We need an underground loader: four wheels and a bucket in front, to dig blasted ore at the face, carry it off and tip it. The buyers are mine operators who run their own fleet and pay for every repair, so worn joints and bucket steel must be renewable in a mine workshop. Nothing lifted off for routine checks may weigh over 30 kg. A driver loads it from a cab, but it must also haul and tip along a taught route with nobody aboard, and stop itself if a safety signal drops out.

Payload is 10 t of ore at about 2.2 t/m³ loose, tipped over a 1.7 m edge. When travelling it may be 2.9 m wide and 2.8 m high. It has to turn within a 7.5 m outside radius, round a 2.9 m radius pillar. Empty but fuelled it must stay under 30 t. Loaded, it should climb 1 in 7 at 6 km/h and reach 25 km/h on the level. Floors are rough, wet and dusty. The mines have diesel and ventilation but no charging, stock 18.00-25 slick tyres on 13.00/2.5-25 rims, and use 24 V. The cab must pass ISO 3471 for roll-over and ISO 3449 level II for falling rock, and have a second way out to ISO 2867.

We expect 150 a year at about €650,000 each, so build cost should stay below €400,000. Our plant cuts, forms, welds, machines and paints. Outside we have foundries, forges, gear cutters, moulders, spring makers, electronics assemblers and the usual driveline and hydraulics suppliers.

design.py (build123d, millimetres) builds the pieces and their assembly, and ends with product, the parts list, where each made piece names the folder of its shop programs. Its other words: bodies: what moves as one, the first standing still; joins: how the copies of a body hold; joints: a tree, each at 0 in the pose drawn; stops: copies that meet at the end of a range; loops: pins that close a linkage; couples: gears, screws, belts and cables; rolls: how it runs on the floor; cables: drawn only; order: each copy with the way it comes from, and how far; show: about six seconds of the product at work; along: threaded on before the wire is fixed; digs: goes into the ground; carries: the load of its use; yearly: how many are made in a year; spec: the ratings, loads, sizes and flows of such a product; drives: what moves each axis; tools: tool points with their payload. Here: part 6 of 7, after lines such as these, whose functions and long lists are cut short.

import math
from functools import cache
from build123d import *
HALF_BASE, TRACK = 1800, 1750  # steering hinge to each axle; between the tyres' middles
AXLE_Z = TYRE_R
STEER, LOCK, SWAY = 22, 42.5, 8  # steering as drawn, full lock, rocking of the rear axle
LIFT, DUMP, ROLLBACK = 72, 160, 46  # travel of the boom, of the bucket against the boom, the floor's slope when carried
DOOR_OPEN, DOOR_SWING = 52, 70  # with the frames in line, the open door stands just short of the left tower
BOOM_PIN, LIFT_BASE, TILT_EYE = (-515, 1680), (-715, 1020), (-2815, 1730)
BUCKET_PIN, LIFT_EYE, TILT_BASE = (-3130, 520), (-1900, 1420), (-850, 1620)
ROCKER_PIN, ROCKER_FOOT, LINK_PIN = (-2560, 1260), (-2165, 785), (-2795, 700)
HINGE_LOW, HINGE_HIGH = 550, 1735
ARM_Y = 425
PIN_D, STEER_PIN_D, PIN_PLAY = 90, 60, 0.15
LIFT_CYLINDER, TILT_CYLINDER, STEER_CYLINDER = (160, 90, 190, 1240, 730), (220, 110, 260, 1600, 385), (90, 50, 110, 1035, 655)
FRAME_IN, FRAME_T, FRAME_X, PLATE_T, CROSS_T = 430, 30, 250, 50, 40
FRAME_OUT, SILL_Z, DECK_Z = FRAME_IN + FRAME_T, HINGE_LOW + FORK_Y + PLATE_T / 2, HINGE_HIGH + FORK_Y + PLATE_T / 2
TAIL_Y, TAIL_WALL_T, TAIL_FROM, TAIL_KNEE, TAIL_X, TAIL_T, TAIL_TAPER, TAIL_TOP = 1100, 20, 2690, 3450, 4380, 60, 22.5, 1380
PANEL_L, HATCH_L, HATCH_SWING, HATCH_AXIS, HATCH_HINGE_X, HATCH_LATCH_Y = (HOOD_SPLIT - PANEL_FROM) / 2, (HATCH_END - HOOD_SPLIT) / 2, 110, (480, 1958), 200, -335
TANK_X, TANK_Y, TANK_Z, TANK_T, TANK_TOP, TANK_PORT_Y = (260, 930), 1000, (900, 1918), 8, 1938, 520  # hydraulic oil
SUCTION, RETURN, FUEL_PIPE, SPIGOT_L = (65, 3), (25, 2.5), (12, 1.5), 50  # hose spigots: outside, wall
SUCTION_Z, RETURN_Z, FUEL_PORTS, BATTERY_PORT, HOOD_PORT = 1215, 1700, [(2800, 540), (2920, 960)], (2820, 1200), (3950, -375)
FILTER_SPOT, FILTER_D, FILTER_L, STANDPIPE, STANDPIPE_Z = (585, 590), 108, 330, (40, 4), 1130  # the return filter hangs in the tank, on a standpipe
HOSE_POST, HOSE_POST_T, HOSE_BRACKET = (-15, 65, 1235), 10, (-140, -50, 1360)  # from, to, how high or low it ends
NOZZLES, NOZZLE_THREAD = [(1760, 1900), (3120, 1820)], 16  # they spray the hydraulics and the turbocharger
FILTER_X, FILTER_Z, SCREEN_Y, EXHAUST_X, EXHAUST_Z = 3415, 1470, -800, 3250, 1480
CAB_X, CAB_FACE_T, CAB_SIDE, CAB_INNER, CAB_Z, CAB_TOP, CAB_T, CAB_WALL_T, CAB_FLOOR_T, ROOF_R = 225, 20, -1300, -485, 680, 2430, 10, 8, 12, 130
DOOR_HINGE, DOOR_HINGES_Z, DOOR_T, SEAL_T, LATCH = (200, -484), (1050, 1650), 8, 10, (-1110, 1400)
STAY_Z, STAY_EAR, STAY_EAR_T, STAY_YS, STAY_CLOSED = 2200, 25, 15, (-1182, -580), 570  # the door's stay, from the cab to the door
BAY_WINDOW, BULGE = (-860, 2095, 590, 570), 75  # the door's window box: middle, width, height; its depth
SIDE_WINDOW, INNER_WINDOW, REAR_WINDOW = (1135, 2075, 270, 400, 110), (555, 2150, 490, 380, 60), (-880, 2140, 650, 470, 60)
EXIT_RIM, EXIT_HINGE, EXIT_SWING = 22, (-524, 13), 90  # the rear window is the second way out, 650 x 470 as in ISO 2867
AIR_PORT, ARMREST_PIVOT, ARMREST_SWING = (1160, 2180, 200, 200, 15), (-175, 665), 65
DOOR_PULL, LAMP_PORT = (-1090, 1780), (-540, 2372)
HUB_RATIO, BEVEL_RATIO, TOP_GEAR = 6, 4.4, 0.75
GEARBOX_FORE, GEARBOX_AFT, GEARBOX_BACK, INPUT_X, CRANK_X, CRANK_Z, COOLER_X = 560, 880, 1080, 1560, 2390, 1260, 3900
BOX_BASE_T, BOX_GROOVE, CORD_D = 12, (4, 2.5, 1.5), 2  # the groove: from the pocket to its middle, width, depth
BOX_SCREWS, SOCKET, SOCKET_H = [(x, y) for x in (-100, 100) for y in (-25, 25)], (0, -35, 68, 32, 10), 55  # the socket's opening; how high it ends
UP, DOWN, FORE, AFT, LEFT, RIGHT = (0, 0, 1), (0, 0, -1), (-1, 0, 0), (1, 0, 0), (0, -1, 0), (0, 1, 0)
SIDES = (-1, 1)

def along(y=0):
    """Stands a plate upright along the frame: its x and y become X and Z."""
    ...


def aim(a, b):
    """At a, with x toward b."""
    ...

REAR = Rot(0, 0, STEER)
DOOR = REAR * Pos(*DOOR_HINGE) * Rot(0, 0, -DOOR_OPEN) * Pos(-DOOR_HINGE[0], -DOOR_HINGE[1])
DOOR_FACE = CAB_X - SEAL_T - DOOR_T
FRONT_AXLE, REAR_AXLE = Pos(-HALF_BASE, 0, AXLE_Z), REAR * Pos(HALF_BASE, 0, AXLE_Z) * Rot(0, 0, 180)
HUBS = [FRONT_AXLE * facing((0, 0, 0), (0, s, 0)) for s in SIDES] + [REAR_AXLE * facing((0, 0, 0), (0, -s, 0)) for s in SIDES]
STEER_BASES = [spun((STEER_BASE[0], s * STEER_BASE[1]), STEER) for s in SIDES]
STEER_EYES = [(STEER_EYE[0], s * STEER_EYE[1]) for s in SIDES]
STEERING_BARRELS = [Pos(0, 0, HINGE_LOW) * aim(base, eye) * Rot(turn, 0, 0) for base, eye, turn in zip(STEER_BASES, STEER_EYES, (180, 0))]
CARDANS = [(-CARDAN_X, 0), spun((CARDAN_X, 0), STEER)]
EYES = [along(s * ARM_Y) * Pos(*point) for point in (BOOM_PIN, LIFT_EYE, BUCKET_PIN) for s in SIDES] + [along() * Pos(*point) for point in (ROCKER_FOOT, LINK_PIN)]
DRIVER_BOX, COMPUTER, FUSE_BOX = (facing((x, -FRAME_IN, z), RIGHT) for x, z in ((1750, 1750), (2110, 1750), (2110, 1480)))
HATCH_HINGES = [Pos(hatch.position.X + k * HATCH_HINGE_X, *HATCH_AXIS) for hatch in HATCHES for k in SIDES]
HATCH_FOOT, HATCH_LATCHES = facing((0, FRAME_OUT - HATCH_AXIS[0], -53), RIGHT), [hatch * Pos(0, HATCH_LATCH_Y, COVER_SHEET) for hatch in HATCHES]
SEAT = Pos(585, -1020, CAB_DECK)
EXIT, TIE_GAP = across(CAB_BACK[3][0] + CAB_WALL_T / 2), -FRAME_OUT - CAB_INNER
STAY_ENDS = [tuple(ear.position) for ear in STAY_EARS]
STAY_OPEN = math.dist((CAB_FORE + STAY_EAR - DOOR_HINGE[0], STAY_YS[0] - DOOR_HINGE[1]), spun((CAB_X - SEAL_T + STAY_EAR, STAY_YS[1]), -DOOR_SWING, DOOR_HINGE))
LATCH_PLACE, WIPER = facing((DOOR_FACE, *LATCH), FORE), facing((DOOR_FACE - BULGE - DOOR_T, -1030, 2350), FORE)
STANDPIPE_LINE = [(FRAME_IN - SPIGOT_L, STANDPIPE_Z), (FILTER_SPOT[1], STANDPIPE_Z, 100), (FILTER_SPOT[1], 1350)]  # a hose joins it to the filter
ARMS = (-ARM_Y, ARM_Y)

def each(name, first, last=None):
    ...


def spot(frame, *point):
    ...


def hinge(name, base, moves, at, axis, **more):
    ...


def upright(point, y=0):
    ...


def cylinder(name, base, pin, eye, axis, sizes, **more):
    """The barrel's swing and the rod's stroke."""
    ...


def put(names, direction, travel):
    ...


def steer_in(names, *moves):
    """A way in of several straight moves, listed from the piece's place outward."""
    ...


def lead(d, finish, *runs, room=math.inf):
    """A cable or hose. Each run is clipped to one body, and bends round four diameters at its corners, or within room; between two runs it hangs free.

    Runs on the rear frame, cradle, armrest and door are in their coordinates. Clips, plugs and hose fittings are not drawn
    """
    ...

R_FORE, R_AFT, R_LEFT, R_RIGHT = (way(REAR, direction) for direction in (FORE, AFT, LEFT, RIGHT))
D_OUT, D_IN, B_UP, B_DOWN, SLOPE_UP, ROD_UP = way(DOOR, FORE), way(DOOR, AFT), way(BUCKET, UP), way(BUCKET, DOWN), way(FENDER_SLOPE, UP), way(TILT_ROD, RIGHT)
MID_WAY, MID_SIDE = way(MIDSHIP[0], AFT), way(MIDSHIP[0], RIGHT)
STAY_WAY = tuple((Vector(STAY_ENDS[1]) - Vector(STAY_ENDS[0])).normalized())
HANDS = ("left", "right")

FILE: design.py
# Arc welds (MAG fillets and butt welds): each piece with those that it is welded to.
WELDS = {
    "Left tower plate-1": ["Front belly-1", "Tower back-1", "Axle pad-1", "Fork boss-1", "Fork boss-5", "Flag spacer-1", "Left fender-1", "Pump shelf-1",
        "Shelf gusset-1", "Mast post-1"],
    "Inner tower plate-1": ["Front belly-1", "Front bulkhead-1", "Tower back-1", "Axle pad-1", "Front deck-1", "Lower lug-1", "Upper lug-1", "Fork boss-2",
        "Fork boss-6"],
    "Inner tower plate-2": ["Front belly-1", "Front bulkhead-1", "Tower back-2", "Axle pad-2", "Front deck-1", "Lower lug-1", "Upper lug-1", "Fork boss-3",
        "Fork boss-7"],
    "Right tower plate-1": ["Front belly-1", "Tower back-2", "Axle pad-2", "Fork boss-4", "Fork boss-8", "Flag spacer-2", "Right fender-1"],
    "Front belly-1": ["Front bulkhead-1", "Tower back-1", "Tower back-2"],
    "Front bulkhead-1": ["Front deck-1", "Lower lug-1", "Spine plate-1", "Spine plate-2"],
    "Front deck-1": ["Spine plate-1", "Spine plate-2"],
    "Tower back-1": ["Steering ear-1", "Steering ear-2"],
    "Tower back-2": ["Steering ear-3", "Steering ear-4", "Lock lug-1"],
    "Axle pad-1": ["Boom stop-1"],
    "Axle pad-2": ["Boom stop-2"],

    "Lower lug-1": ["Hinge eye-1"],
    "Steering ear-2": ["Pin keeper-6"],
    "Steering ear-4": ["Pin keeper-7"],
    "Spine plate-1": ["Upper lug-1", "Middle boss-1"],
    "Spine plate-2": ["Upper lug-1", "Middle boss-2"],
    "Upper lug-1": ["Hinge eye-2", "Sensor arm-1"],
    "Fork boss-1": ["Pin keeper-1"],
    "Fork boss-4": ["Pin keeper-2"],
    "Fork boss-6": ["Pin keeper-4"],
    "Fork boss-7": ["Pin keeper-5"],
    "Middle boss-1": ["Pin keeper-3"],
    "Left fender-1": ["Fender rim-1", "Handrail-1"],
    "Right fender-1": ["Fender rim-2", *each("Prop lug", 1, 4)],
    "Pump shelf-1": ["Shelf gusset-1", "Handrail-1"],
    "Mast post-1": ["Lamp foot-1"],
    "Lamp foot-1": ["Mast cheek-1", "Mast cheek-2"],
    "Mast cheek-1": ["Mast roof-1"],
    "Mast cheek-2": ["Mast roof-1"],
    "Left frame side-1": ["Tail side-1", "Lower hinge plate-1", "Lower hinge plate-2", "Upper hinge plate-1", "Upper hinge plate-2", "Rear bulkhead-1", "Cross member-1",
        "Cross member-2", "Tail floor-1", "Rear fender-1", "Left deck-1", "Mount bracket-1", "Mount bracket-3", "Mount bracket-5", "Mount bracket-7", "Hatch keeper-1",
        "Hatch keeper-2"],
    "Right frame side-1": ["Tail side-2", "Lower hinge plate-1", "Lower hinge plate-2", "Upper hinge plate-1", "Upper hinge plate-2", "Rear bulkhead-1",
        "Cross member-1", "Cross member-2", "Tail floor-1", "Rear fender-2", "Fuel tank wall-1", "Fuel tank wall-2", "Right deck-1", "Mount bracket-2",
        "Mount bracket-4", "Mount bracket-6", "Mount bracket-8", "Standpipe-1", "Tank floor-1", "Tank wall-1", "Tank top-1", "Fuel spigot-1"],
    "Tail side-1": ["Tail floor-1", "Tail plate-1", "Baffle-1", "Left deck-1", "Mount bracket-9"],
    "Tail side-2": ["Tail floor-1", "Tail plate-1", "Baffle-1", "Right deck-1", "Mount bracket-10"],
    "Lower hinge plate-1": ["Hinge web-1", "Keel-1", "Cross member-1", "Hinge boss-1", "Steering boss-1", "Steering boss-3", "Outrigger-1"],
    "Lower hinge plate-2": ["Hinge web-1", "Keel-1", "Rear bulkhead-1", "Cross member-1", "Hinge boss-2", "Steering boss-2", "Steering boss-4", "Cab shelf-1"],
    "Upper hinge plate-1": ["Hinge web-2", "Steering stop-1", "Steering stop-2", "Rear bulkhead-1", "Hinge boss-3", "Hose bracket-1"],
    "Upper hinge plate-2": ["Hinge web-2", "Steering stop-1", "Steering stop-2", "Hinge boss-4", "Mast cheek-3", "Mast cheek-4"],
    "Hinge web-1": ["Keel-1"],
    "Keel-1": ["Cross member-1"],
    "Axle deck-1": ["Left frame side-1", "Right frame side-1", "Cross member-1", "Cross member-2"],
    "Rear bulkhead-1": ["Lock lug-2", "Hose tray-1", "Hose bracket-1"],
    "Steering boss-2": ["Pin keeper-8"],
    "Steering boss-4": ["Pin keeper-9"],
    "Tail floor-1": ["Tail plate-1", "Rear fender-1", "Rear fender-2", "Left tail wall-1", "Right tail wall-1", "Fuel tank wall-1", "Fuel tank wall-2", "Baffle-1",
        "Bumper-1", "Tail step-1"],
    "Tail plate-1": ["Left tail wall-1", "Right tail wall-1", "Left deck-1", "Right deck-1", "Bumper-1", "Rub rail-1", "Rub rail-2"],
    "Rear fender-1": ["Rear fender rim-1", "Left tail wall-1", "Left deck-1"],
    "Rear fender-2": ["Rear fender rim-2", "Right tail wall-1", "Right deck-1"],
    "Rear fender rim-1": ["Left tail wall-1"],
    "Rear fender rim-2": ["Right tail wall-1"],
    "Left tail wall-1": ["Left deck-1", "Wall plate-1", "Bumper-1", "Rub rail-1"],
    "Right tail wall-1": ["Fuel tank wall-1", "Fuel tank wall-2", "Right deck-1", "Bumper-1", "Rub rail-2"],
    "Fuel tank wall-1": ["Right deck-1"],
    "Fuel tank wall-2": ["Right deck-1"],
    "Left deck-1": ["Filter screen-1"],
    "Right deck-1": ["Filter screen-2"],
    "Bumper-1": ["Tow eye-1"],
    "Rub rail-1": ["Rub rail-2"],
    "Tank floor-1": ["Tank wall-1"],
    "Tank wall-1": ["Tank top-1", "Cover ring-1", "Suction spigot-1", "Return spigot-1", "Lock lug-3", "Lock lug-4"],
    "Tank top-1": ["Mast cheek-5", "Mast cheek-6"],
    "Hose tray-1": ["Hose post-1"],
    "Cab shelf-1": ["Outrigger-1", "Step-1"],
    "Mast cheek-3": ["Lamp roof-1"],
    "Mast cheek-4": ["Lamp roof-1"],
    "Mast cheek-5": ["Scanner roof-1"],
    "Mast cheek-6": ["Scanner roof-1"],
    "Cradle end-1": ["Cradle pad-1", "Cradle pad-2", "Cradle boss-1"],
    "Cradle end-2": ["Cradle pad-1", "Cradle pad-2", "Cradle boss-2"],
    "Engine hatch-1": ["Hatch hinge leaf-1", "Hatch hinge leaf-2"],
    "Engine hatch-2": ["Hatch hinge leaf-3", "Hatch hinge leaf-4"],
    "Cab floor-1": ["Cab shell-1", "Cab post-1", "Cab post-2", "Cab back-1", "Cab inner wall-1", "Cab front-1"],
    "Cab shell-1": ["Cab post-1", "Cab post-2", "Cab back-1", "Cab inner wall-1", "Roof bow-1", "Cab front-1", "Window guard-1", "Top rail-1", "Middle rail-1",
        "Low rail-1"],
    "Cab post-1": ["Cab front-1"],
    "Cab post-2": ["Roof bow-1"],
    "Cab back-1": ["Cab inner wall-1", "Cab tie-1"],
    "Cab inner wall-1": ["Roof bow-1", "Cab tie-1", "Foot box-1", "Foot box side-1", "Foot box side-2", "Cab front-1"],
    "Roof bow-1": ["Cab tie-1"],
    "Cab tie-1": ["Cab front-1"],
    "Foot box-1": ["Foot box side-1", "Foot box side-2"],
    "Cab front-1": ["Grab handle-1", "Latch keeper-1", "Stay ear-1"],
    "Window guard-1": ["Window bar-1", "Window bar-2"],
    "Door skin-1": ["Window box-1", "Window box-2", "Stay ear-2", "Grab handle-2"],
    "Window box-1": ["Window box-2", "Window frame-1"],
    "Window box-2": ["Window frame-1"],
    "Boom arm-1": ["Cross tube-1", "Eye boss-1", "Eye boss-3", "Eye boss-5", "Lamp foot-2"],
    "Boom arm-2": ["Cross tube-1", "Eye boss-2", "Eye boss-4", "Eye boss-6", "Lamp foot-3"],
    "Cross tube-1": ["Tube cap-1", "Tube cap-2", "Rocker ear-1"],
    "Rocker ear-1": ["Rocker eye-1"],
    "Lamp foot-2": ["Lamp cheek-1", "Lamp cheek-2"],
    "Lamp foot-3": ["Lamp cheek-3", "Lamp cheek-4"],
    "Lamp cheek-1": ["Lamp roof-2"],
    "Lamp cheek-2": ["Lamp roof-2"],
    "Lamp cheek-3": ["Lamp roof-3"],
    "Lamp cheek-4": ["Lamp roof-3"],
    "Rocker plate-1": ["Rocker spacer-1", "Rocker spacer-2", "Rocker end boss-1", "Rocker end boss-3", "Rocker boss-1"],
    "Rocker plate-2": ["Rocker spacer-1", "Rocker spacer-2", "Rocker end boss-2", "Rocker end boss-4", "Rocker boss-2"],
    "Rocker end boss-1": ["Pin keeper-10"],
    "Rocker end boss-3": ["Pin keeper-11"],
    "Rocker boss-1": ["Pin keeper-12"],
    "Bucket link-1": ["Eye boss-7", "Eye boss-8"],
    "Bucket floor-1": ["Lip-1", "Bucket pocket-1", "Bucket rib-1", "Bucket rib-2", "Bucket shell-1", "Bucket shell-2", "Bucket side-1", "Bucket side-2",
        *each("Wear strip", 1, 5)],
    "Lip-1": ["Bucket side-1", "Bucket side-2", "Side band-1", "Side band-2", "Side cutter-1", "Side cutter-2"],
    "Bucket pocket-1": ["Bucket rib-1", "Bucket rib-2", "Spill plate-1", "Bucket lug-1", "Bucket lug-2", "Link ear-1", "Link ear-2", "Middle channel-1",
        "Inner channel-1", "Inner channel-2", "Outer channel-1", "Outer channel-2"],
    "Bucket rib-1": ["Bucket shell-1", "Spill plate-1", "Back stiffener-1", "Fork boss-9", "Outer channel-1", "Bucket stop-1", "Bucket stop-3"],
    "Bucket rib-2": ["Bucket shell-2", "Spill plate-1", "Back stiffener-2", "Fork boss-12", "Outer channel-2", "Bucket stop-2", "Bucket stop-4"],
    "Bucket shell-1": ["Heel plate-1", "Bucket side-1", "Spill plate-1", "Back stiffener-1", "Stiffener end-1"],
    "Bucket shell-2": ["Heel plate-2", "Bucket side-2", "Spill plate-1", "Back stiffener-2", "Stiffener end-2"],
    "Bucket side-1": ["Side band-1", "Heel band-1", "Spill plate-1"],
    "Bucket side-2": ["Side band-2", "Heel band-2", "Spill plate-1"],
    "Side band-1": ["Side cutter-1"],
    "Side band-2": ["Side cutter-2"],
    "Back stiffener-1": ["Stiffener end-1"],
    "Back stiffener-2": ["Stiffener end-2"],
    "Bucket lug-1": ["Fork boss-10", "Inner channel-1", "Outer channel-1", "Bucket stop-1", "Bucket stop-3"],
    "Bucket lug-2": ["Fork boss-11", "Inner channel-2", "Outer channel-2", "Bucket stop-2", "Bucket stop-4"],
    "Link ear-1": ["Middle boss-3", "Middle channel-1", "Inner channel-1"],
    "Link ear-2": ["Middle boss-4", "Middle channel-1", "Inner channel-2"],
    "Fork boss-10": ["Pin keeper-13"],
    "Fork boss-11": ["Pin keeper-14"],
    "Middle boss-3": ["Pin keeper-15"],
}
PRESSED = [*((f"Bush-{k + 1}", f"Eye boss-{k // 2 + 1}") for k in range(2 * len(EYES))), *((f"Trunnion bush-{k}", f"Cradle boss-{k}") for k in (1, 2)),
           *((f"Rocker bush-{k}", "Rocker eye-1") for k in (1, 2)), *((f"Hinge bearing outer ring-{k}", f"Hinge eye-{k}") for k in (1, 2))]
GLUED = [("Side pane-1", "Cab shell-1"), ("Inner pane-1", "Cab inner wall-1"), ("Rear pane-1", "Exit sash-1"), ("Door pane-1", "Window frame-1"), ("Sign plate-1", "Cab shell-1"),
         ("Wall liner-1", "Cab inner wall-1"), ("Window liner-1", "Cab inner wall-1"),
         ("Back liner-1", "Cab back-1"), ("Back liner-2", "Cab back-1"), ("Door seal-1", "Door skin-1"), ("Door liner-1", "Door skin-1"),
         ("Frame grommet-1", "Left frame side-1"), ("Frame grommet-2", "Left frame side-1"), ("Cab grommet-1", "Cab inner wall-1"), ("Hood grommet-1", "Engine hood-1"),
         ("Frame grommet-3", "Right frame side-1"), ("Hood grommet-2", "Baffle-1"), ("Cooler seal-1", "Baffle-1"), ("Exit frame-1", "Cab back-1"),
         ("Tie pad-1", "Left frame side-1"), ("Tie pad-2", "Left frame side-1"), ("Angle magnet-1", "Marker bar-1"),
         ("Upper type plate-1", "Left tower plate-1"), ("Lower type plate-1", "Left tower plate-1"),
         ("Reflector-1", "Top rail-1"), ("Reflector-2", "Middle rail-1"), ("Reflector-3", "Low rail-1")]
CLAMPED = list(zip(each("Battery fuse", 1, 2) + each("Spring clip", 1, 4), each("Battery", 1, 2) + each("Prop pin", 1, 2) + each("Lock pin", 1, 2)))

JOINTS = [
    # the frames meet on their stops at LOCK, 1.7 degrees before the cylinders' ends of stroke
    hinge("steering", "front frame", "rear frame", (0, 0, HINGE_LOW), UP, range=[-LOCK - STEER, LOCK - STEER], after={"door": DOOR_OPEN}),
    hinge("boom", "front frame", "boom", upright(BOOM_PIN), RIGHT, range=[0, LIFT]),
    # with the boom low, the stops end the rollback and the ground or the tilt cylinder's stroke the dump; with it high, the stroke ends the rollback
    hinge("bucket", "boom", "bucket", upright(BUCKET_PIN), LEFT, range=[0, DUMP]),
    hinge("rocker", "boom", "rocker", upright(ROCKER_PIN), RIGHT),
    hinge("link", "rocker", "link", upright(ROCKER_FOOT), RIGHT),
    *cylinder("tilt", "front frame", upright(TILT_BASE), upright(TILT_EYE), RIGHT, TILT_CYLINDER, after={"boom": LIFT}),
    *(joint for hand, y in zip(HANDS, ARMS) for joint in cylinder(f"{hand} lift", "front frame", upright(LIFT_BASE, y), upright(LIFT_EYE, y), RIGHT, LIFT_CYLINDER)),
    *(joint for hand, base, eye in zip(HANDS, STEER_BASES, STEER_EYES) for joint in cylinder(f"{hand} steering", "rear frame", (*base, HINGE_LOW), (*eye, HINGE_LOW), UP, STEER_CYLINDER)),
    hinge("axle rocking", "rear frame", "cradle", spot(REAR_AXLE, 0, 0, 0), R_AFT, range=[-SWAY, SWAY], holds_by="load"),
    *(hinge(f"front {hand} wheel", "front frame", f"front {hand} wheel", spot(hub, 0, 0, TRACK / 2), LEFT) for hand, hub in zip(HANDS, HUBS)),
    *(hinge(f"rear {hand} wheel", "cradle", f"rear {hand} wheel", spot(hub, 0, 0, TRACK / 2), R_LEFT) for hand, hub in zip(HANDS, HUBS[2:])),
    hinge("front differential", "front frame", "front differential", spot(FRONT_AXLE, 0, 0, 0), LEFT),
    hinge("rear differential", "cradle", "rear differential", spot(REAR_AXLE, 0, 0, 0), R_LEFT),
    hinge("front shaft", "front frame", "front shaft", (*CARDANS[0], AXLE_Z), AFT),
    hinge("front cross", "front shaft", "front cross", (*CARDANS[0], AXLE_Z), UP),
    hinge("slip tube", "front cross", "slip tube", (*CARDANS[0], AXLE_Z), MID_SIDE),
    {"name": "slip shaft", "type": "slide", "on": "slip tube", "moves": "slip shaft", "at": (*CARDANS[0], AXLE_Z), "axis": MID_WAY, "range": [-35, 15]},
    hinge("rear cross", "slip shaft", "rear cross", (*CARDANS[1], AXLE_Z), MID_SIDE),
    hinge("rear shaft", "rear frame", "rear shaft", (*CARDANS[1], AXLE_Z), R_AFT),
    hinge("engine", "rear frame", "engine shaft", spot(REAR, CRANK_X, 0, CRANK_Z), R_AFT),
    # the stay's locking tube holds the door when it is fully open
    hinge("door", "rear frame", "door", spot(REAR, *DOOR_HINGE, DOOR_HINGES_Z[0]), UP, range=[DOOR_OPEN - DOOR_SWING, DOOR_OPEN], holds_by="hand"),
    hinge("stay barrel", "rear frame", "stay barrel", STAY_ENDS[0], UP),
    {"name": "stay rod", "type": "slide", "on": "stay barrel", "moves": "stay rod", "at": STAY_ENDS[0], "axis": STAY_WAY,
     "range": [length - math.dist(*STAY_ENDS) for length in (STAY_CLOSED, STAY_OPEN + 1)]},
    hinge("latch", "door", "latch", spot(DOOR * LATCH_PLACE, 0, 0, 0), D_IN, range=[0, 90], holds_by=["Latch housing-1", "Latch handle-1"]),
    hinge("exit", "rear frame", "exit", spot(REAR * EXIT, EXIT_HINGE[0], REAR_WINDOW[1], EXIT_HINGE[1]), UP, range=[0, EXIT_SWING], holds_by=["Exit frame-1", "Exit sash-1"]),
    hinge("armrest", "rear frame", "armrest", spot(REAR * SEAT, -250, *ARMREST_PIVOT), R_AFT, range=[0, ARMREST_SWING], holds_by=["Seat-1", "Armrest-1"]),
    *(joint for k, name in enumerate(("front hatch", "rear hatch")) for joint in (
        hinge(name, "rear frame", name, spot(REAR * HATCH_HINGES[2 * k], 0, 0, 0), R_FORE, range=[0, HATCH_SWING], after={f"{name} latch": 90},
              holds_by=[f"Hatch hinge post-{2 * k + 1}", f"Hatch hinge leaf-{2 * k + 1}"]),
        hinge(f"{name} latch", name, f"{name} latch", spot(REAR * HATCH_LATCHES[k], 0, 0, 0), DOWN, range=[0, 90], holds_by=[f"Latch housing-{k + 2}", f"Latch handle-{k + 2}"]))),
]
LOOPS = [
    {"between": ["link", "bucket"], "at": upright(LINK_PIN), "axis": RIGHT},
    {"between": ["tilt rod", "rocker"], "at": upright(TILT_EYE), "axis": RIGHT},
    *({"between": [f"{hand} lift rod", "boom"], "at": upright(LIFT_EYE, y), "axis": RIGHT} for hand, y in zip(HANDS, ARMS)),
    *({"between": [f"{hand} steering rod", "front frame"], "at": (*eye, HINGE_LOW), "axis": UP} for hand, eye in zip(HANDS, STEER_EYES)),
    {"between": ["rear cross", "rear shaft"], "at": (*CARDANS[1], AXLE_Z), "axis": UP},
    {"between": ["stay rod", "door"], "at": STAY_ENDS[1], "axis": UP},
]
COUPLES = [{"follows": follows, "drive": drive, "ratio": ratio, "between": between, "unit": True} for follows, drive, ratio, between in (
    ("front differential", "front left wheel", HUB_RATIO, ["Differential-1", "Planet-1"]),
    ("front shaft", "front differential", BEVEL_RATIO, ["Pinion-1", "Differential-1"]),
    ("front right wheel", "front differential", 1 / HUB_RATIO, ["Planet-4", "Differential-1"]),
    ("rear differential", "rear left wheel", HUB_RATIO, ["Differential-2", "Planet-7"]),
    ("rear shaft", "rear differential", BEVEL_RATIO, ["Pinion-2", "Differential-2"]),
    ("rear right wheel", "rear differential", 1 / HUB_RATIO, ["Planet-10", "Differential-2"]),
    ("engine", "rear shaft", TOP_GEAR, ["Transmission input-1", "Transmission output-1"]))]

# Supply: two 12 V batteries in series, each with a 500 A fuse on its plus terminal, give 24 V (28.8 V on charge). Plus runs through the main switch to
# the starter's stud (900 A for seconds) and, through 150 A, to the fuse box (120 A). The 140 A alternator feeds the battery's side of the switch
# through 175 A, so that opening the switch stops the engine and leaves the alternator on its battery. Minus lies on the engine block. Each lead from
# the fuse box has its own fuse and both poles, and CAN where needed.
# The stop relay in the fuse box has two channels, each held by both stop buttons, the safety radio, the fire unit's contact and the valve driver's
# relay in series. The door switch drops only its first rail.
#   24 V behind the stop relay, 10 A: the valve driver's coils of 1.2 A: lift and tilt, two each; the gearbox's shift controller, forward and reverse;
#     steering, two; brake release, two. Each coil has a low-side switch with read-back, each opposed pair and each brake a shunt,
#     and each of the four groups a high-side switch.
#     Without this rail the valves centre, the gearbox drops to neutral and springs apply the brakes.
#   24 V behind the stop relay, 20 A: engine controller and fuel valve. Without this rail the engine and the pump stop, and the tank is shut.
#   24 V, 2 A: the valve driver's logic, which makes its own 5 V, 0.3 A; safety radio; fire unit.
#   24 V, 7.5 A: computer -> two scanners, three cameras, antenna, gearbox speed sensor, oil and fuel level senders.
#   24 V, 10 A: front module -> three work lamps, grease pump, steering angle sensor, lift and tilt position sensors.
#   24 V, 5 A: cab -> display, joysticks, pedals, stop button, door switch, wiper, status and marker lamps.
#   24 V, 50 A: air conditioner.
#   24 V, 7.5 A: cab-side work lamp, tail lamps, tail marker, warning horn and tail stop button. The fan turns with the crankshaft.
# Oil: at 2000 rpm and 224 bar the pump's first section sends 220 l/min to the boom valve, which returns through the filter; its second sends
# 80 l/min to the steering and brake valve, which returns through the cooler. The converter's oil has its own two hoses to the cooler.
# Grease: the pump feeds the divider; of its lines to the pins two are drawn
FF, RF, HOSE, WIRE, PLUS = "front frame", "rear frame", "black rubber", "black plastic", "#b01c1c plastic"
SLEEVED = "#a8482c plastic"  # oil hoses past the engine, in glass-fibre sleeves coated with silicone
SPIGOT_X, DROP_X, LANE_Z = TANK_X[1] + SPIGOT_L, 2382, 860  # hoses to the cooler drop in front of the engine, and run beside its sump
WAYS = [[(DRIVER_BOX.position.X + x, y, DRIVER_BOX.position.Z - SOCKET[1]) for y in (BOX_BASE_T + SOCKET_H - 4 - FRAME_IN, -290)] for x in (-21, -7, 7, 21)]


def port(barrel, pin, outside, k, reach):
    """The last length of a hose, onto a cylinder's port for the piston side (0) or the rod side (1)."""
    return [spot(barrel, 1.5 * pin + 45 + 65 * k, outside / 2 + 32 + out, 0) for out in (reach, 0)]


def round_pin(barrel, outside, k, reach=80):
    """A hose's run on a barrel, from beside its pin to a port, so that the barrel's swing hardly changes the free length."""
    out, side = outside / 2 + 32, 35 * (2 * k - 1)
    return [spot(barrel, *point) for point in ((30, out + reach, side), (1.5 * PIN_D + 45 + 65 * k, out + reach, side), (1.5 * PIN_D + 45 + 65 * k, out, 0))]


def at_post(d, side, z):
    """A hose's or lead's run through its clip on the post in the hinge."""
    return RF, *((x, side * (HOSE_POST_T + d + 4) / 2, z) for x in (HOSE_POST[1], 0))


HOSES = [
    # tank, pump and valves
    lead(76, HOSE, (RF, (SPIGOT_X, TANK_PORT_Y, SUCTION_Z), (1150, TANK_PORT_Y, SUCTION_Z), (1520, 215, SUCTION_Z), (1520, 215, 1465)), room=247),
    lead(38, HOSE, (RF, (1520, 215, 1615), (1520, 215, 1790), (535, 215, 1790), (535, 215, 1060), (330, 70, 1060), (220, 70, 1060)),
         at_post(38, 1, 1000), (FF, (-400, 70, 1166), (-400, 70, 1171))),
    lead(44, HOSE, (FF, (-400, -70, 1171), (-400, -70, 1166)), (RF, *at_post(44, -1, 1000)[:0:-1]),
         (RF, (220, -70, STANDPIPE_Z), (FILTER_SPOT[0], -70, STANDPIPE_Z), (FILTER_SPOT[0], FRAME_IN - SPIGOT_L, STANDPIPE_Z))),
    lead(48, HOSE, (RF, (*FILTER_SPOT, STANDPIPE_LINE[2][1]), (*FILTER_SPOT, TANK_TOP - FILTER_L - 40))),
    lead(25, HOSE, (RF, (1645, 215, 1465), (1645, 215, 1210), (2005, 380, 1210), (2005, 380, 1336))),
    lead(32, SLEEVED, (RF, (2215, 380, 1470), (DROP_X + 40, 380, 1470), (DROP_X + 40, 380, LANE_Z), (3450, 380, LANE_Z), (3680, 290, LANE_Z), (COOLER_X - 90, 290, LANE_Z))),
    lead(32, SLEEVED, (RF, (COOLER_X - 90, 230, LANE_Z), (DROP_X, 230, LANE_Z), (DROP_X, 230, 1540), (1930, 230, 1540), (1700, 385, 1540), (1500, 385, RETURN_Z), (1350, 385, RETURN_Z),
                    (1130, TANK_PORT_Y, RETURN_Z), (SPIGOT_X, TANK_PORT_Y, RETURN_Z))),
    *(lead(32, SLEEVED, (RF, *start, (DROP_X, y, CRANK_Z), (DROP_X, y, LANE_Z), (COOLER_X - 90, y, LANE_Z)), room=99)
      for y, start in ((-290, [(1250, -190, CRANK_Z), (1250, -290, CRANK_Z)]), (-235, [(1430, -150, CRANK_Z), (1600, -150, CRANK_Z), (1800, -235, CRANK_Z)]))),
    lead(16, HOSE, (RF, (2010, 380, 1504), (2010, 380, 1590), (1780, 335, 1590), (1780, 335, 1740), (1855, 335, 1740))),
    lead(16, HOSE, (RF, (2075, 355, 1504), (2075, 355, 1575), (1740, 320, 1575), (1740, 320, 1740), (1085, 335, 1740))),
    # load sensing, pilot oil and drain, looped through the hinge bay
    *(lead(19, HOSE, (RF, (1985, 365, 1420 - 30 * k), (1880, 385, 1420 - 30 * k), (520, 385, 1420 - 30 * k), (340, 20 + 35 * k, 1420 - 30 * k), (280, 20 + 35 * k, 1420 - 30 * k)),
           at_post(19, 1, 1210 - 40 * k), (FF, (-280, y, 1170), (-280, y, 1260), (-365, y, 1260))) for k, y in enumerate((-92, 0, 92))),
    # lift, tilt and steering cylinders
    *(lead(25, HOSE, (FF, (-480, s * (115 + 45 * k), 1171), (-480, s * (115 + 45 * k), 1030), (-680, s * (115 + 45 * k), 1030), (-1060 + 50 * k, s * (115 + 45 * k), 770),
                      (-1060 + 50 * k, s * 310, 770)), (f"{hand} lift barrel", *round_pin(along(s * ARM_Y) * aim(LIFT_BASE, LIFT_EYE), LIFT_CYLINDER[2], k)))
      for hand, s in zip(HANDS, SIDES) for k in (0, 1)),
    *(lead(38, HOSE, (FF, (-480, y, 1171), (-480, y, 1030), (-1280, 2.5 * y, 1030), (-1280, 2.5 * y, 1260)),
           ("tilt barrel", *round_pin(along() * aim(TILT_BASE, TILT_EYE), TILT_CYLINDER[2], k, 130)), room=125) for k, y in enumerate((30, -30))),
    *(lead(16, HOSE, (RF, (x, 380, 1336), (x, 380, z), (x, y, z), (1160, y, z), (1160, y, HINGE_LOW), (1110 - 30 * k, y * 0.4, HINGE_LOW)),
           (f"{hand} steering barrel", *port(barrel, STEER_PIN_D, STEER_CYLINDER[2], k, 2)))
      for hand, barrel, lanes in zip(HANDS, STEERING_BARRELS, (((2170, -185, 1140), (2135, -155, 1115)), ((2060, 185, 1140), (2100, 155, 1115)))) for k, (x, y, z) in enumerate(lanes)),
    # brake release, one circuit to each axle
    lead(12, HOSE, (RF, (2215, 380, 1400), (2280, 380, 1400), (2280, 380, 1160), (2280, 90, 1160), (2200, 90, 1160)), ("cradle", (1860, 90, 1070), (1860, 90, 1045))),
    lead(12, HOSE, (RF, (1985, 400, 1345), (1900, 410, 1325), (480, 410, 1325), (340, 250, 1325), (220, 250, 1325)), at_post(12, 1, 1080),
         (FF, (-420, 200, 1090), (-700, 200, 1090), (-1500, 90, 1090), (-1660, 90, 1005))),
    # grease
    lead(8, WIRE, (FF, (-855, -735, 1462), (-730, -735, 1462), (-730, -595, 1420), (-830, -595, 1150), (-830, -595, 900), (-730, -595, 850), (-730, -595, 780))),
    lead(6, WIRE, (FF, (-702, -595, 780), (-702, -595, 860), (-600, -580, 920), (-600, -580, 1500), (-515, -615, 1600), (-515, -615, 1680), (-515, -593, 1680))),
    lead(6, WIRE, (FF, (-689, -595, 760), (-560, -595, 760), (-330, -560, 720), (-330, -460, 720), (-330, -460, 650))),
    # fire suppression
    *(lead(14, HOSE, (RF, (3000, 920, 1230), (2970 - 25 * k, 920, 1230), (2970 - 25 * k, 780, 1330), *rise, (x, 600, z), (x, FRAME_OUT + 30, z)))
      for k, ((x, z), rise) in enumerate(zip(NOZZLES, ([(2750, 600, 1330), (2750, 600, NOZZLES[0][1])], [(NOZZLES[1][0], 600, 1330)])))),  # the first runs forward over the fender
    # air, lagged exhaust, cooling water and fuel
    lead(110, HOSE, (RF, (FILTER_X, -510, FILTER_Z), (FILTER_X, -340, FILTER_Z))),
    lead(70, "#b8b4a8 plastic", (RF, (EXHAUST_X, 390, EXHAUST_Z), (EXHAUST_X, 392, EXHAUST_Z)), (RF, (3578, 650, EXHAUST_Z - 60), (3580, 650, EXHAUST_Z - 60))),
    *(lead(40, HOSE, (RF, (3480, s * 160, a), (3482, s * 160, a)), (RF, (3790, s * 285, b), (3810, s * 285, b))) for s, a, b in ((1, 1570, 1570), (-1, 1110, 990))),
    *(lead(18, HOSE, (RF, (x, FRAME_IN - SPIGOT_L, z), (x, 285, z), (x, 285, 1110))) for x, z in FUEL_PORTS),
]
LEADS = [
    # batteries, main switch, starter and alternator
    lead(14, PLUS, (RF, (2875, -1000, 1345), (2780, -1000, 1345), (2812, -1070, 1305), (2812, -TAIL_Y, 1305))),
    lead(14, PLUS, (RF, (2808, -TAIL_Y, 1280), (2808, -1040, 1280), (2790, -900, 1240), (2808, -700, 1200), (2808, -320, 1200))),
    lead(14, PLUS, (RF, (3320, -1000, 1322), (3420, -1000, 1322), (3420, -1000, 1200), (3520, -900, 1200), (3520, -560, 1200), (3530, -560, 1345), (3625, -560, 1345))),
    lead(14, WIRE, (RF, (4070, -560, 1322), (4190, -560, 1322), (4190, -485, 1220), (2840, -490, 1220), (2840, -380, 1220), (2840, -330, 1300), (2840, -200, 1300))),
    *(lead(12, PLUS, (RF, (2795, -TAIL_Y, z), (2795, -1060, z), (x, -1000, z), (x, -800, z), (x, y, 1115), (2910, y, 1115))) for x, y, z in ((2755, -680, 1298), (2735, -640, 1284))),
    lead(12, PLUS, (RF, (3010, -680, 1115), (3090, -680, 1115), (3090, -560, 1180), (2835, -560, 1180), (2835, -390, 1180), (3120, -390, 1180), (3120, -390, 1280), (3120, -355, 1280))),
    lead(12, PLUS, (RF, (3010, -640, 1115), (3060, -640, 1115), (3060, -580, 1155), (2808, -580, 1175), (2808, -385, 1175), (2330, -385, 1190), (2330, -385, 1310), (2110, -385, 1310),
                    (2110, -385, 1400))),
    # behind the stop relay: engine controller and fuel valve; in its loop: safety radio and fire unit
    lead(10, WIRE, (RF, (2200, -370, 1540), (2620, -370, 1540), (2620, -225, 1500), (2750, -225, 1500))),
    lead(6, WIRE, (RF, (2150, -385, 1400), (2150, -385, 1340), (2355, -340, 1340), (2355, -340, 1120), (2355, 340, 1120), (2460, 340, 1120), (2460, 410, 700), (2800, 400, 700), (2800, 400, 612))),
    lead(6, WIRE, (RF, (2200, -370, 1555), (2300, -370, 1555), (2300, -370, 1770), (3250, -370, 1770), (3540, -348, 1560), (3640, -348, 1605), (3960, -375, 1605), (3960, -375, 1690),
                   (3990, -300, 1690), (3990, 120, 1690), (3840, 200, 1685))),
    lead(6, WIRE, (RF, (2180, -385, 1400), (2180, -385, 1360), (2345, -320, 1360), (2345, -320, 1140), (2345, 330, 1140), (2700, 350, 1190), (2820, 350, 1190), (2820, 780, 1190),
                   (3020, 860, 1230), (3020, 895, 1230))),
    # valve driver
    lead(12, WIRE, (RF, (2020, -385, 1545), (1771, -385, 1545), (1771, -290, 1640), *WAYS[3][::-1])),
    lead(12, WIRE, (RF, WAYS[2][0], (1757, 100, 1785), (2023, 100, 1785), (2023, 100, 1462), (2023, 270, 1462))),
    lead(12, WIRE, (RF, WAYS[1][0], (1743, -80, 1785), (1743, -80, 1660), (1020, -80, 1660))),
    lead(12, WIRE, (RF, *WAYS[0], (548, -290, 1785), (548, -290, 1490), (400, -190, 1490), (280, -190, 1490)), at_post(12, -1, 1170), (FF, (-275, -139, 1305), (-295, -139, 1305))),
    # computer and its sensors
    lead(12, WIRE, (RF, (2050, -385, 1560), (2050, -385, 1666))),
    lead(8, WIRE, (RF, (2230, -390, 1700), (2620, -390, 1700), (2620, -225, 1560), (2750, -225, 1560))),
    lead(6, WIRE, (RF, (2230, -370, 1680), (2335, -300, 1680), (2335, -300, 1160), (2335, 320, 1160), (2700, 340, 1215), (2820, 340, 1215), (2820, 620, 1215), (2880, 620, 1215), (2880, 620, 1125))),
    lead(6, WIRE, (RF, (1995, -390, 1834), (1995, -390, 1905), (1995, 310, 1905), (500, 310, 1905), (500, 310, 2005), (850, 500, 2005), (850, 640, 2005), (850, 640, 1978))),
    lead(8, WIRE, (RF, (1990, -370, 1675), (1940, -370, 1675), (1900, -360, 1470), (520, -360, 1470), (380, -215, 1470), (280, -215, 1470)), at_post(8, -1, 1210),
         (FF, (-280, -250, 1470), (-355, -250, 1470), (-355, -597, 1470), (-385, -597, 1900), (-430, -535, 2130), (-670, -535, 2130), (-670, -535, 2263))),
    lead(8, WIRE, (RF, (1990, -390, 1690), (1930, -390, 1690), (1930, -200, 1620), (1020, -120, 1620))),
    lead(8, WIRE, (RF, (2070, -390, 1834), (2070, -390, 1905), (2070, 385, 1905), (490, 385, 1905), (490, 385, 1975), (490, 560, 1975), (490, 560, 2210), (450, 560, 2210))),
    lead(8, WIRE, (RF, (2045, -390, 1834), (2045, -390, 1905), (2045, 360, 1905), (510, 360, 1905), (510, 360, 1975), (510, 690, 1975), (338, 690, 1975))),
    lead(8, WIRE, (RF, (2020, -390, 1834), (2020, -390, 1905), (2020, 335, 1905), (510, 335, 1905), (510, 335, 1988), (510, 880, 1988), (355, 880, 1988))),
    lead(8, WIRE, (RF, (2230, -390, 1810), (3250, -390, 1810), (3540, -384, 1590), (3950, -384, 1590), (3950, -384, 1735), (3880, -300, 1735), (3880, -150, 1735), (3880, -50, 1715))),
    lead(8, WIRE, (RF, (2230, -390, 1790), (3250, -390, 1790), (3540, -366, 1575), (3950, -366, 1575), (3950, -366, 1700), (3930, -300, 1700), (3930, -224, 1700))),
    # rear lamps, stop button and horn
    lead(8, WIRE, (RF, (2060, -340, 1520), (2060, -250, 1520), (2060, -250, 1880), (700, -250, 1880), (560, -140, 1900), (360, -140, 1900), (360, -140, 2040))),
    *(lead(8, WIRE, (RF, (2200, -400, z), (2400, y, low), (4130, y, low), (4250, s * 337, end), (4480, s * 337, end), (4480, s * 532, end)))
      for s, z, y, low, end in ((-1, 1510, -395, 1373, 1250), (1, 1495, -388, 1361, 1250), (-1, 1480, -402, 1361, 1080))),
    lead(6, WIRE, (RF, (4470, -570, 1298), (4470, -570, 1440), (4300, -826, 1440), (4114, -826, 1440))),
    lead(6, WIRE, (RF, (4470, 570, 1202), (4470, 570, 1124))),
    # front frame and boom
    lead(16, WIRE, (RF, (2020, -385, 1440), (520, -385, 1440), (380, -240, 1440), (280, -240, 1440)), at_post(16, -1, 1130), (FF, (-420, -205, 1430), (-505, -205, 1430))),
    lead(8, WIRE, (FF, (-505, -235, 1455), (-370, -235, 1455), (-370, -585, 1455), (-400, -585, 1900), (-440, -565, 2060), (-545, -565, 2060), (-545, -565, 2189))),
    lead(8, WIRE, (FF, (-505, -235, 1415), (-390, -235, 1415), (-390, -575, 1415), (-620, -575, 1490), (-900, -575, 1490), (-900, -683, 1490))),
    lead(6, WIRE, (FF, (-505, -175, 1495), (-300, -175, 1495), (-300, -310, 1600), (-300, -310, 1960), (-300, 0, 1960), (-22, 0, 1960))),
    lead(6, WIRE, (FF, (-505, -200, 1495), (-460, -200, 1495), (-460, -200, 1600), (-800, -200, 1600)), ("tilt barrel", (-1020, -152, 1630), (-1020, -TILT_CYLINDER[2] / 2, 1630))),
    lead(6, WIRE, (FF, (-525, -250, 1430), (-525, -280, 1430), (-525, -250, 1100), (-525, -200, 1065), (-700, -200, 1065), (-960, -220, 840), (-960, -310, 840)),
         ("left lift barrel", (-760, -ARM_Y, 900), (-850, -ARM_Y, 920), (-865, -ARM_Y, 970))),
    *(lead(8, WIRE, (FF, (-505, -205 + 25 * s, 1442), (-400, -205 + 25 * s, 1440), (-400, s * 350, 1400), (-515, s * 350, 1400)),
           ("boom", (-440, s * 372, 1575), (-385, s * 372, 1680), (-515, s * 372, 1820), (-1440, s * 372, 1790), (-1440, s * 372, 1925), (-1555, s * ARM_Y, 1925), (-1555, s * ARM_Y, 1974))) for s in SIDES),
    # cab
    lead(16, WIRE, (RF, (2020, -385, 1500), (700, -385, 1500), (700, -600, 1500), (660, -540, 1650), (660, -530, 1715))),
    lead(10, WIRE, (RF, (2040, -340, 1540), (2040, -225, 1540), (2040, -225, 1865), (500, -330, 1865), (500, -330, 1990), (900, -330, 2100), (1025, -330, 2100))),
    lead(6, WIRE, (RF, (690, -530, 1800), (780, -580, 1800), (920, -580, 1800), (940, -530, 1800), (962, -530, 1800))),
    lead(6, WIRE, (RF, (585, -525, 1715), (585, -525, 940), (585, -470, 940), (585, -420, 740), (585, -380, 716))),
    lead(6, WIRE, (RF, (615, -525, 1715), (615, -525, 1100), (800, -515, 1000), (800, -515, 720), (835, -790, 720), (835, -790, 1405), (835, -858, 1405))),
    lead(6, WIRE, (RF, (555, -525, 1715), (555, -525, 1100), (370, -515, 1000), (370, -600, 720), (281, -1234, 720), (281, -1234, 1345)),
         ("armrest", (281, -1155, 1357), (281, -1030, 1357), (281, -890, 1405), (302, -890, 1405))),
    lead(6, WIRE, (RF, (430, -515, 1760), (268, -515, 1760), (268, -515, 2370), (268, -1216, 2370), (268, -1216, LATCH[1] + 20))),
    lead(6, WIRE, (RF, (430, -515, 1800), (285, -515, 1800), (285, -515, 2350), (285, *LAMP_PORT), (220, *LAMP_PORT), (220, -760, 2345), (220, -1060, 2380), (220, -1060, 2396)), room=8),
    lead(6, WIRE, (RF, (690, -530, 1860), (780, -580, 1860), (1240, -580, 1860), (1240, -580, 2395), (1240, -1180, 2395), (1240, -1245, 2330), (1240, -1245, 2260), (1335, -1245, 2260),
                   (1335, CAB_SIDE - CAB_T, 2260))),
    lead(6, WIRE, (RF, (460, -525, 1885), (460, -525, 2150), (380, -590, 2150), (370, -595, 2110)),
         ("door", (240, -680, 2150), (170, -680, 2150), (170, -1030, 2150), (170, -1030, 2350), (DOOR_FACE - BULGE - DOOR_T, -1030, 2350))),
]
CABLES = HOSES + LEADS

ORDER = [
    {"group": "cradle", "steps": [
        {"put": ["Cradle end-1"]}, put(["Cradle pad-1"], UP, 100), put(["Cradle end-2"], UP, 400), put(["Cradle pad-2"], UP, 100), put(["Cradle boss-1"], R_FORE, 400),
        put(["Cradle boss-2"], R_AFT, 400), put(["Trunnion bush-1"], R_FORE, 400), put(["Trunnion bush-2"], R_AFT, 400),
        put(["Axle housing-2", "Spindle-3", "Spindle-4", "Brake pack-3", "Brake pack-4", "Ring gear-3", "Ring gear-4", *each("Hub bearing cone", 5, 8),
            *each("Hub bearing cup", 5, 8), "Hub-3", "Hub-4", *each("Planet", 7, 12), "Differential-2", "Pinion-2"], DOWN, 500),
        put(each("Bolt M24x80", 9, 16), DOWN, 500),
    ]},
    {"group": "valve driver", "steps": [
        {"put": ["Driver base-1"]}, put(each("Standoff", 1, 4), R_RIGHT, 200), put(["Driver board-1"], R_RIGHT, 100), put(["Driver socket-1"], R_RIGHT, 100),
        put(each("Screw M3x6", 1, 4), R_RIGHT, 200), put(["Box seal-1"], R_RIGHT, 200), put(["Driver cover-1"], R_RIGHT, 200),
        put(each("Screw M5x50", 1, 4), R_RIGHT, 200),
    ]},
    {"group": "rear frame", "steps": [
        {"put": ["Left frame side-1"]}, put(["Lower hinge plate-1"], R_LEFT, 1400), put(["Right frame side-1", "Tail side-1"], UP, 1600), put(["Tail side-2"], UP, 1500),
        put(["Lower hinge plate-2"], R_LEFT, 1400), put(["Upper hinge plate-1", "Upper hinge plate-2", "Hinge web-1"], R_AFT, 4800),
        put(["Hinge web-2", "Keel-1", "Rear bulkhead-1"], R_AFT, 4500), put(["Steering stop-1", "Steering stop-2", "Hose bracket-1"], R_FORE, 600),
        put(["Cross member-1", "Cross member-2"], UP, 1600), put(["Axle deck-1"], UP, 1000), put(["Hinge boss-1", "Steering boss-1", "Steering boss-3"], DOWN, 100),
        steer_in(["Hinge boss-2"], (UP, 80), (R_FORE, 300)), steer_in(["Hinge boss-3"], (DOWN, 80), (R_FORE, 300)),
        put(["Hinge boss-4", "Steering boss-2", "Steering boss-4"], UP, 1400), put(["Tail floor-1"], R_LEFT, 2900),
        put(["Tail plate-1", "Rear fender-1", "Rear fender-2"], UP, 1500), put(["Rear fender rim-1", "Rear fender rim-2"], UP, 1500),
        put(["Left tail wall-1"], UP, 1500), put(["Fuel spigot-1"], R_RIGHT, 1000), put(["Right tail wall-1"], UP, 1500),
        put(["Fuel tank wall-1", "Fuel tank wall-2"], UP, 1500), put(["Left deck-1"], UP, 900),
        put(["Right deck-1", "Wall plate-1", "Bumper-1", "Rub rail-1"], UP, 1400), put(["Rub rail-2", "Tow eye-1", *each("Mount bracket", 1, 10)], UP, 1400),
        put(["Baffle-1", "Hatch keeper-1", "Hatch keeper-2"], UP, 1400), put(["Standpipe-1", "Tank floor-1"], R_RIGHT, 2000), put(["Tank wall-1"], R_RIGHT, 2000),
        put(["Tank top-1", "Suction spigot-1", "Return spigot-1", "Lock lug-2"], R_RIGHT, 2200), put(["Cover ring-1"], R_RIGHT, 1400),
        put(["Lock lug-3", "Lock lug-4"], R_FORE, 200), put(["Pin keeper-8", "Pin keeper-9"], UP, 1300), put(["Outrigger-1"], R_LEFT, 500),
        put(["Hose tray-1", "Cab shelf-1"], R_LEFT, 1200), put(["Hose post-1"], R_FORE, 400), put(["Step-1", "Tail step-1"], R_LEFT, 1600),
        put(["Filter screen-1", "Filter screen-2", *each("Mast cheek", 3, 6)], UP, 900), put(["Lamp roof-1", "Scanner roof-1"], UP, 100),
        put(["Steering barrel-1", "Steering rod-1"], R_FORE, 1700), put(["Steering base pin-1"], UP, 1900), put(["Grease nipple-16"], UP, 1600),
        put(["Steering cap-3"], DOWN, 100), put(["Bolt M20x40-3"], DOWN, 100), put(["Steering barrel-2", "Steering rod-2"], R_RIGHT, 2200),
        put(["Steering base pin-2"], UP, 1900), put(["Grease nipple-17"], UP, 1600), put(["Steering cap-4"], DOWN, 100), put(["Bolt M20x40-4"], DOWN, 100),
        put(["@cradle"], DOWN, 800), steer_in(["Trunnion-1"], (R_FORE, 150), (UP, 1600)), put(["Bolt M16x60-1", "Bolt M16x60-2"], R_FORE, 1700),
        steer_in(["Bolt M16x60-3"], (R_FORE, 80), (UP, 1600)), put(["Bolt M16x60-4", "Bolt M16x60-5"], R_FORE, 1800),
        steer_in(each("Bolt M16x60", 6, 8), (R_FORE, 80), (UP, 1400)), steer_in(["Trunnion-2"], (R_AFT, 150), (UP, 1600)),
        steer_in(each("Bolt M16x60", 9, 16), (R_AFT, 80), (UP, 1600)), put(["Rear shaft-1", "Rear shaft end-1"], R_FORE, 2000),
        steer_in(["Bolt M12x30-17", "Bolt M12x30-20"], (R_FORE, 30), (R_RIGHT, 2000)), steer_in(["Bolt M12x30-18", "Bolt M12x30-19"], (R_FORE, 30), (R_LEFT, 1700)),
        put(["Fuel valve-1"], UP, 1800), steer_in(["Bolt M8x16-89", "Bolt M8x16-90"], (R_LEFT, 30), (UP, 1800)), put(each("Rubber pad", 1, 10), UP, 1500),

        put(["Transmission-1", "Transmission input-1", "Transmission output-1"], UP, 1600), put(each("Mount sleeve", 1, 4), UP, 1300),
        put(each("Rebound pad", 1, 4), UP, 1200), put(each("Mount washer", 1, 4), UP, 1200), put(each("Bolt M20x90", 1, 4), UP, 1300),
        steer_in(["Bolt M12x30-13"], (R_AFT, 160), (R_RIGHT, 300), (UP, 1500)), steer_in(["Bolt M12x30-14", "Bolt M12x30-15"], (R_AFT, 160), (R_LEFT, 300), (UP, 1500)),
        steer_in(["Bolt M12x30-16"], (R_AFT, 160), (R_RIGHT, 300), (UP, 1500)), steer_in(["Pump-1"], (R_AFT, 60), (UP, 800)), put(["Bolt M16x40-1"], R_AFT, 3600),
        steer_in(["Bolt M16x40-2"], (R_AFT, 40), (UP, 800)), steer_in(["Cooler seal-1", "Rubber pad-11", "Rubber pad-12"], (R_FORE, 30), (UP, 1400)),
        steer_in(["Hood grommet-2"], (R_FORE, 30), (UP, 1000)), steer_in(["Cooler-1"], (UP, 3), (R_FORE, 60), (UP, 1500)),
        put(["Mount sleeve-9", "Mount sleeve-10"], UP, 1500), put(["Rebound pad-9", "Rebound pad-10"], UP, 1500), put(["Mount washer-9", "Mount washer-10"], UP, 1500),
        put(["Bolt M20x90-9", "Bolt M20x90-10"], UP, 1600), steer_in(["Mount sleeve-11", "Mount sleeve-12"], (R_FORE, 100), (UP, 800)),
        steer_in(["Rebound pad-11", "Rebound pad-12"], (R_FORE, 100), (UP, 900)), steer_in(["Mount washer-11", "Mount washer-12"], (R_FORE, 100), (UP, 900)),
        steer_in(["Bolt M20x90-11", "Bolt M20x90-12"], (R_FORE, 100), (UP, 800)), steer_in(["Engine-1", "Crankshaft-1"], (UP, 3), (R_FORE, 60), (UP, 1500)),
        put(each("Mount sleeve", 5, 7), UP, 1300), steer_in(["Mount sleeve-8"], (UP, 50), (R_FORE, 450), (UP, 1200)), put(each("Rebound pad", 5, 7), UP, 1200),
        steer_in(["Rebound pad-8"], (UP, 20), (R_FORE, 450), (UP, 1200)), put(each("Mount washer", 5, 7), UP, 1200),
        steer_in(["Mount washer-8"], (R_FORE, 450), (UP, 1200)), put(each("Bolt M20x90", 5, 7), UP, 1300),
        steer_in(["Bolt M20x90-8"], (UP, 100), (R_FORE, 450), (UP, 1200)), put(["Engine shaft-1"], UP, 1100),
        steer_in(each("Bolt M12x30", 21, 24), (R_AFT, 40), (UP, 1100)), steer_in(each("Bolt M12x30", 25, 28), (R_FORE, 30), (UP, 1100)),
        put(["Drain plug-1", "Drain plug-2"], DOWN, 600), put(["Level sender-1", "Level sender-2"], UP, 1800), put(each("Bolt M8x16", 85, 88), UP, 1200),
        put(["Oil filter-1"], UP, 700), put(each("Bolt M8x16", 45, 48), UP, 400), put(["Cover gasket-1"], R_RIGHT, 1400), put(["Tank cover-1"], R_RIGHT, 1400),
        put(each("Bolt M8x20", 11, 18), R_RIGHT, 1400), put(["Cover gasket-2"], UP, 1200), put(["Tank cover-2"], UP, 1200), put(each("Bolt M8x20", 19, 26), UP, 1200),
        put(["Fire unit-1"], UP, 1200), put(each("Bolt M8x16", 91, 94), UP, 1200), put(["Fire nozzle-1", "Fire nozzle-2"], R_RIGHT, 1100),
        put(["Lock bar-1"], R_RIGHT, 800), put(["Lock pin-1", "Lock pin-2"], R_RIGHT, 800), put(["Spring clip-3", "Spring clip-4"], R_FORE, 400),
        steer_in(["Frame grommet-3"], (R_LEFT, 40), (UP, 1200)), steer_in(["Frame grommet-1", "Frame grommet-2"], (R_RIGHT, 60), (UP, 1200)),
        put(["@valve driver"], UP, 600), steer_in(each("Bolt M8x20", 27, 30), (R_RIGHT, 40), (UP, 600)), put(["Computer-1"], R_AFT, 2800),
        steer_in(each("Bolt M8x16", 49, 52), (R_RIGHT, 30), (UP, 600)), steer_in(["Fuse box-1"], (R_AFT, 300), (UP, 900)),
        steer_in(["Bolt M8x16-53"], (R_RIGHT, 120), (UP, 800)), steer_in(["Bolt M8x16-54"], (R_RIGHT, 100), (UP, 800)), put(["Steering valve-1"], UP, 1000),
        steer_in(each("Bolt M8x16", 55, 58), (R_LEFT, 30), (UP, 1000)), put(["Accumulator-1"], UP, 700), steer_in(["Bolt M8x16-59"], (R_LEFT, 200), (UP, 700)),
        steer_in(["Bolt M8x16-60"], (R_LEFT, 30), (UP, 500)), put(["Accumulator-2"], UP, 700), steer_in(["Bolt M8x16-61"], (R_LEFT, 200), (UP, 700)),
        steer_in(["Bolt M8x16-62"], (R_LEFT, 30), (UP, 500)), put(["Power fuses-1"], UP, 1200), put(["Bolt M8x16-95", "Bolt M8x16-96"], UP, 1200),
        put(["Battery-1"], UP, 1200), put(each("Bolt M8x16", 63, 66), UP, 1200), put(["Battery-2"], UP, 1200), put(each("Bolt M8x16", 67, 70), UP, 1200),
        put(["Main switch-1"], UP, 1100), put(["Bolt M8x16-71", "Bolt M8x16-72"], R_LEFT, 1300), put(["Air filter-1", "Filter lid-1"], UP, 1200),
        steer_in(["Bolt M8x16-73"], (UP, 270), (R_LEFT, 1700)), put(["Bolt M8x16-74"], UP, 1200), steer_in(["Bolt M8x16-75"], (UP, 120), (R_LEFT, 1800)),
        put(["Bolt M8x16-76"], UP, 1200), put(["Battery fuse-1", "Battery fuse-2"], UP, 1000), put(["Battery cover-1"], R_AFT, 1700),
        steer_in(["Battery cover-2"], (UP, 60), (R_AFT, 1200)), put(each("Bolt M8x16", 107, 110), UP, 1000), put(["Silencer-1"], UP, 1200),
        steer_in(["Bolt M8x16-77"], (UP, 30), (R_LEFT, 30), (UP, 1200)), steer_in(["Bolt M8x16-78"], (UP, 30), (R_LEFT, 300), (UP, 1200)),
        steer_in(["Bolt M8x16-79"], (UP, 30), (R_LEFT, 30), (UP, 1200)), steer_in(["Bolt M8x16-80"], (UP, 30), (R_LEFT, 300), (UP, 1200)), put(["Filler-1"], UP, 400),
        put(["Bolt M8x16-41", "Bolt M8x16-42"], UP, 400), put(["Filler-2"], UP, 1200), put(["Bolt M8x16-43", "Bolt M8x16-44"], UP, 1200), put(["Antenna-1"], UP, 400),
        put(["Bolt M8x16-39", "Bolt M8x16-40"], UP, 600), put(["Tail lamp-1"], UP, 1400), put(["Bolt M8x16-27", "Bolt M8x16-28"], R_AFT, 300),
        put(["Tail lamp-2"], UP, 1400), put(["Bolt M8x16-29", "Bolt M8x16-30"], R_AFT, 700), put(["Stop button-1"], R_LEFT, 600),
        put(["Bolt M8x16-81", "Bolt M8x16-82"], R_AFT, 300), put(["Marker lamp-1"], UP, 1200), put(["Bolt M8x16-83", "Bolt M8x16-84"], R_LEFT, 1300),
        put(["Warning horn-1"], R_AFT, 700), put(each("Bolt M8x16", 154, 155), R_AFT, 700),
        put(["Scanner-1"], R_AFT, 4800), steer_in(["Bolt M8x16-31"], (DOWN, 30), (R_FORE, 600)), steer_in(["Bolt M8x16-32"], (DOWN, 30), (R_AFT, 4500)),
        put(["Camera-2"], UP, 600), put(["Bolt M8x16-35", "Bolt M8x16-36"], UP, 600), put(["Work lamp-4", "Lamp lens-4"], R_AFT, 4600),
        steer_in(["Bolt M8x16-25"], (DOWN, 30), (R_FORE, 800)), steer_in(["Bolt M8x16-26"], (DOWN, 30), (R_AFT, 4500)),
        steer_in(["Bearing spacer-1"], (UP, 120), (R_FORE, 500)),
    ]},
    {"group": "door", "steps": [
        {"put": ["Door skin-1"]}, put(["Window box-1"], D_OUT, 400), put(["Window box-2"], D_OUT, 500), put(["Window frame-1"], D_OUT, 400),
        put(["Stay ear-2"], D_IN, 100), put(["Grab handle-2"], D_IN, 400), put(["Door pane-1"], D_OUT, 400), put(["Door seal-1", "Door liner-1"], D_IN, 400),
        put(["Wiper-1"], D_OUT, 200), put(["Bolt M8x16-141", "Bolt M8x16-142"], D_OUT, 200), put(["Latch housing-1", "Latch handle-1"], D_OUT, 200),
        put(["Bolt M8x16-139", "Bolt M8x16-140"], D_OUT, 200), put(["Latch tongue-1"], D_IN, 200), put(["Bolt M8x16-147"], D_IN, 200),
        put(["Door hinge leaf-1", "Door hinge post-1"], D_OUT, 200), put(["Bolt M8x16-143", "Bolt M8x16-144"], D_OUT, 300),
        put(["Door hinge leaf-2", "Door hinge post-2"], D_OUT, 300), put(["Bolt M8x16-145", "Bolt M8x16-146"], D_OUT, 300),
    ]},
    {"group": "cab", "steps": [
        {"put": ["Cab floor-1"]}, put(["Cab shell-1"], UP, 100), put(["Cab post-1", "Cab post-2", "Cab back-1"], R_RIGHT, 1500), put(["Cab front-1"], R_RIGHT, 1100),
        put(["Roof bow-1"], R_RIGHT, 1300), put(["Cab tie-1"], R_RIGHT, 700), put(["Stay ear-1", "Cab inner wall-1"], R_RIGHT, 1400), put(["Foot box-1"], R_RIGHT, 700),
        put(["Foot box side-1", "Foot box side-2"], R_RIGHT, 700), put(["Window guard-1"], R_LEFT, 500),
        put(["Window bar-1", "Window bar-2", "Top rail-1", "Middle rail-1", "Low rail-1"], R_LEFT, 500), put(["Grab handle-1", "Latch keeper-1"], R_FORE, 400),
        steer_in(["Window liner-1"], (R_LEFT, 550), (DOWN, 92), (R_FORE, 1000)), steer_in(["Wall liner-1"], (R_LEFT, 350), (UP, 150), (R_FORE, 1200)),
        steer_in(["Cab grommet-1"], (R_LEFT, 120), (R_FORE, 700)), put(["Sign plate-1"], R_LEFT, 300), put(each("Reflector", 1, 3), R_LEFT, 100),
        steer_in(["Back liner-1"], (UP, 100), (R_FORE, 1100)), put(["Back liner-2"], R_FORE, 1400), steer_in(["Side pane-1"], (R_RIGHT, 200), (R_FORE, 1400)),
        put(["Inner pane-1"], R_RIGHT, 700), put(["Exit frame-1", "Exit sash-1"], R_AFT, 500), put(["Rear pane-1"], R_AFT, 500),
        put(["Air conditioner-1"], R_RIGHT, 400), put(each("Bolt M8x16", 135, 138), R_RIGHT, 600), steer_in(["Door switch-1"], (UP, 120), (R_RIGHT, 120), (R_FORE, 400)),
        steer_in(["Bolt M8x16-129", "Bolt M8x16-130"], (R_AFT, 30), (R_RIGHT, 120), (R_FORE, 400)), steer_in(["Pedals-1"], (UP, 100), (R_LEFT, 300), (R_FORE, 700)),
        steer_in(["Bolt M8x16-119", "Bolt M8x16-120"], (UP, 100), (R_LEFT, 300), (R_FORE, 700)), steer_in(["Display-1"], (R_LEFT, 70), (R_FORE, 700)),
        steer_in(["Bolt M8x16-121", "Bolt M8x16-122"], (R_LEFT, 120), (R_FORE, 700)), steer_in(["Stop button-2"], (R_LEFT, 100), (R_FORE, 1000)),
        steer_in(["Bolt M8x16-123", "Bolt M8x16-124"], (R_LEFT, 120), (R_FORE, 1000)), steer_in(["Seat-1", "Armrest-1"], (UP, 120), (R_RIGHT, 120), (R_FORE, 1000)),
        steer_in(["Bolt M8x16-111"], (UP, 120), (R_RIGHT, 120), (R_FORE, 500)), steer_in(["Bolt M8x16-112"], (UP, 120), (R_FORE, 500)),
        steer_in(["Bolt M8x16-113"], (UP, 120), (R_RIGHT, 450), (R_FORE, 800)), steer_in(["Bolt M8x16-114"], (UP, 120), (R_FORE, 800)), put(["Joystick-1"], R_FORE, 500),
        steer_in(["Bolt M8x16-115", "Bolt M8x16-116"], (UP, 30), (R_FORE, 400)), steer_in(["Joystick-2"], (UP, 190), (R_FORE, 1000)),
        steer_in(["Bolt M8x16-117", "Bolt M8x16-118"], (UP, 30), (R_FORE, 900)), put(["Status lamp-1"], UP, 100), put(["Bolt M8x16-125", "Bolt M8x16-126"], R_FORE, 400),
        put(["Marker lamp-2"], UP, 300), put(["Bolt M8x16-127", "Bolt M8x16-128"], R_LEFT, 400),
    ]},
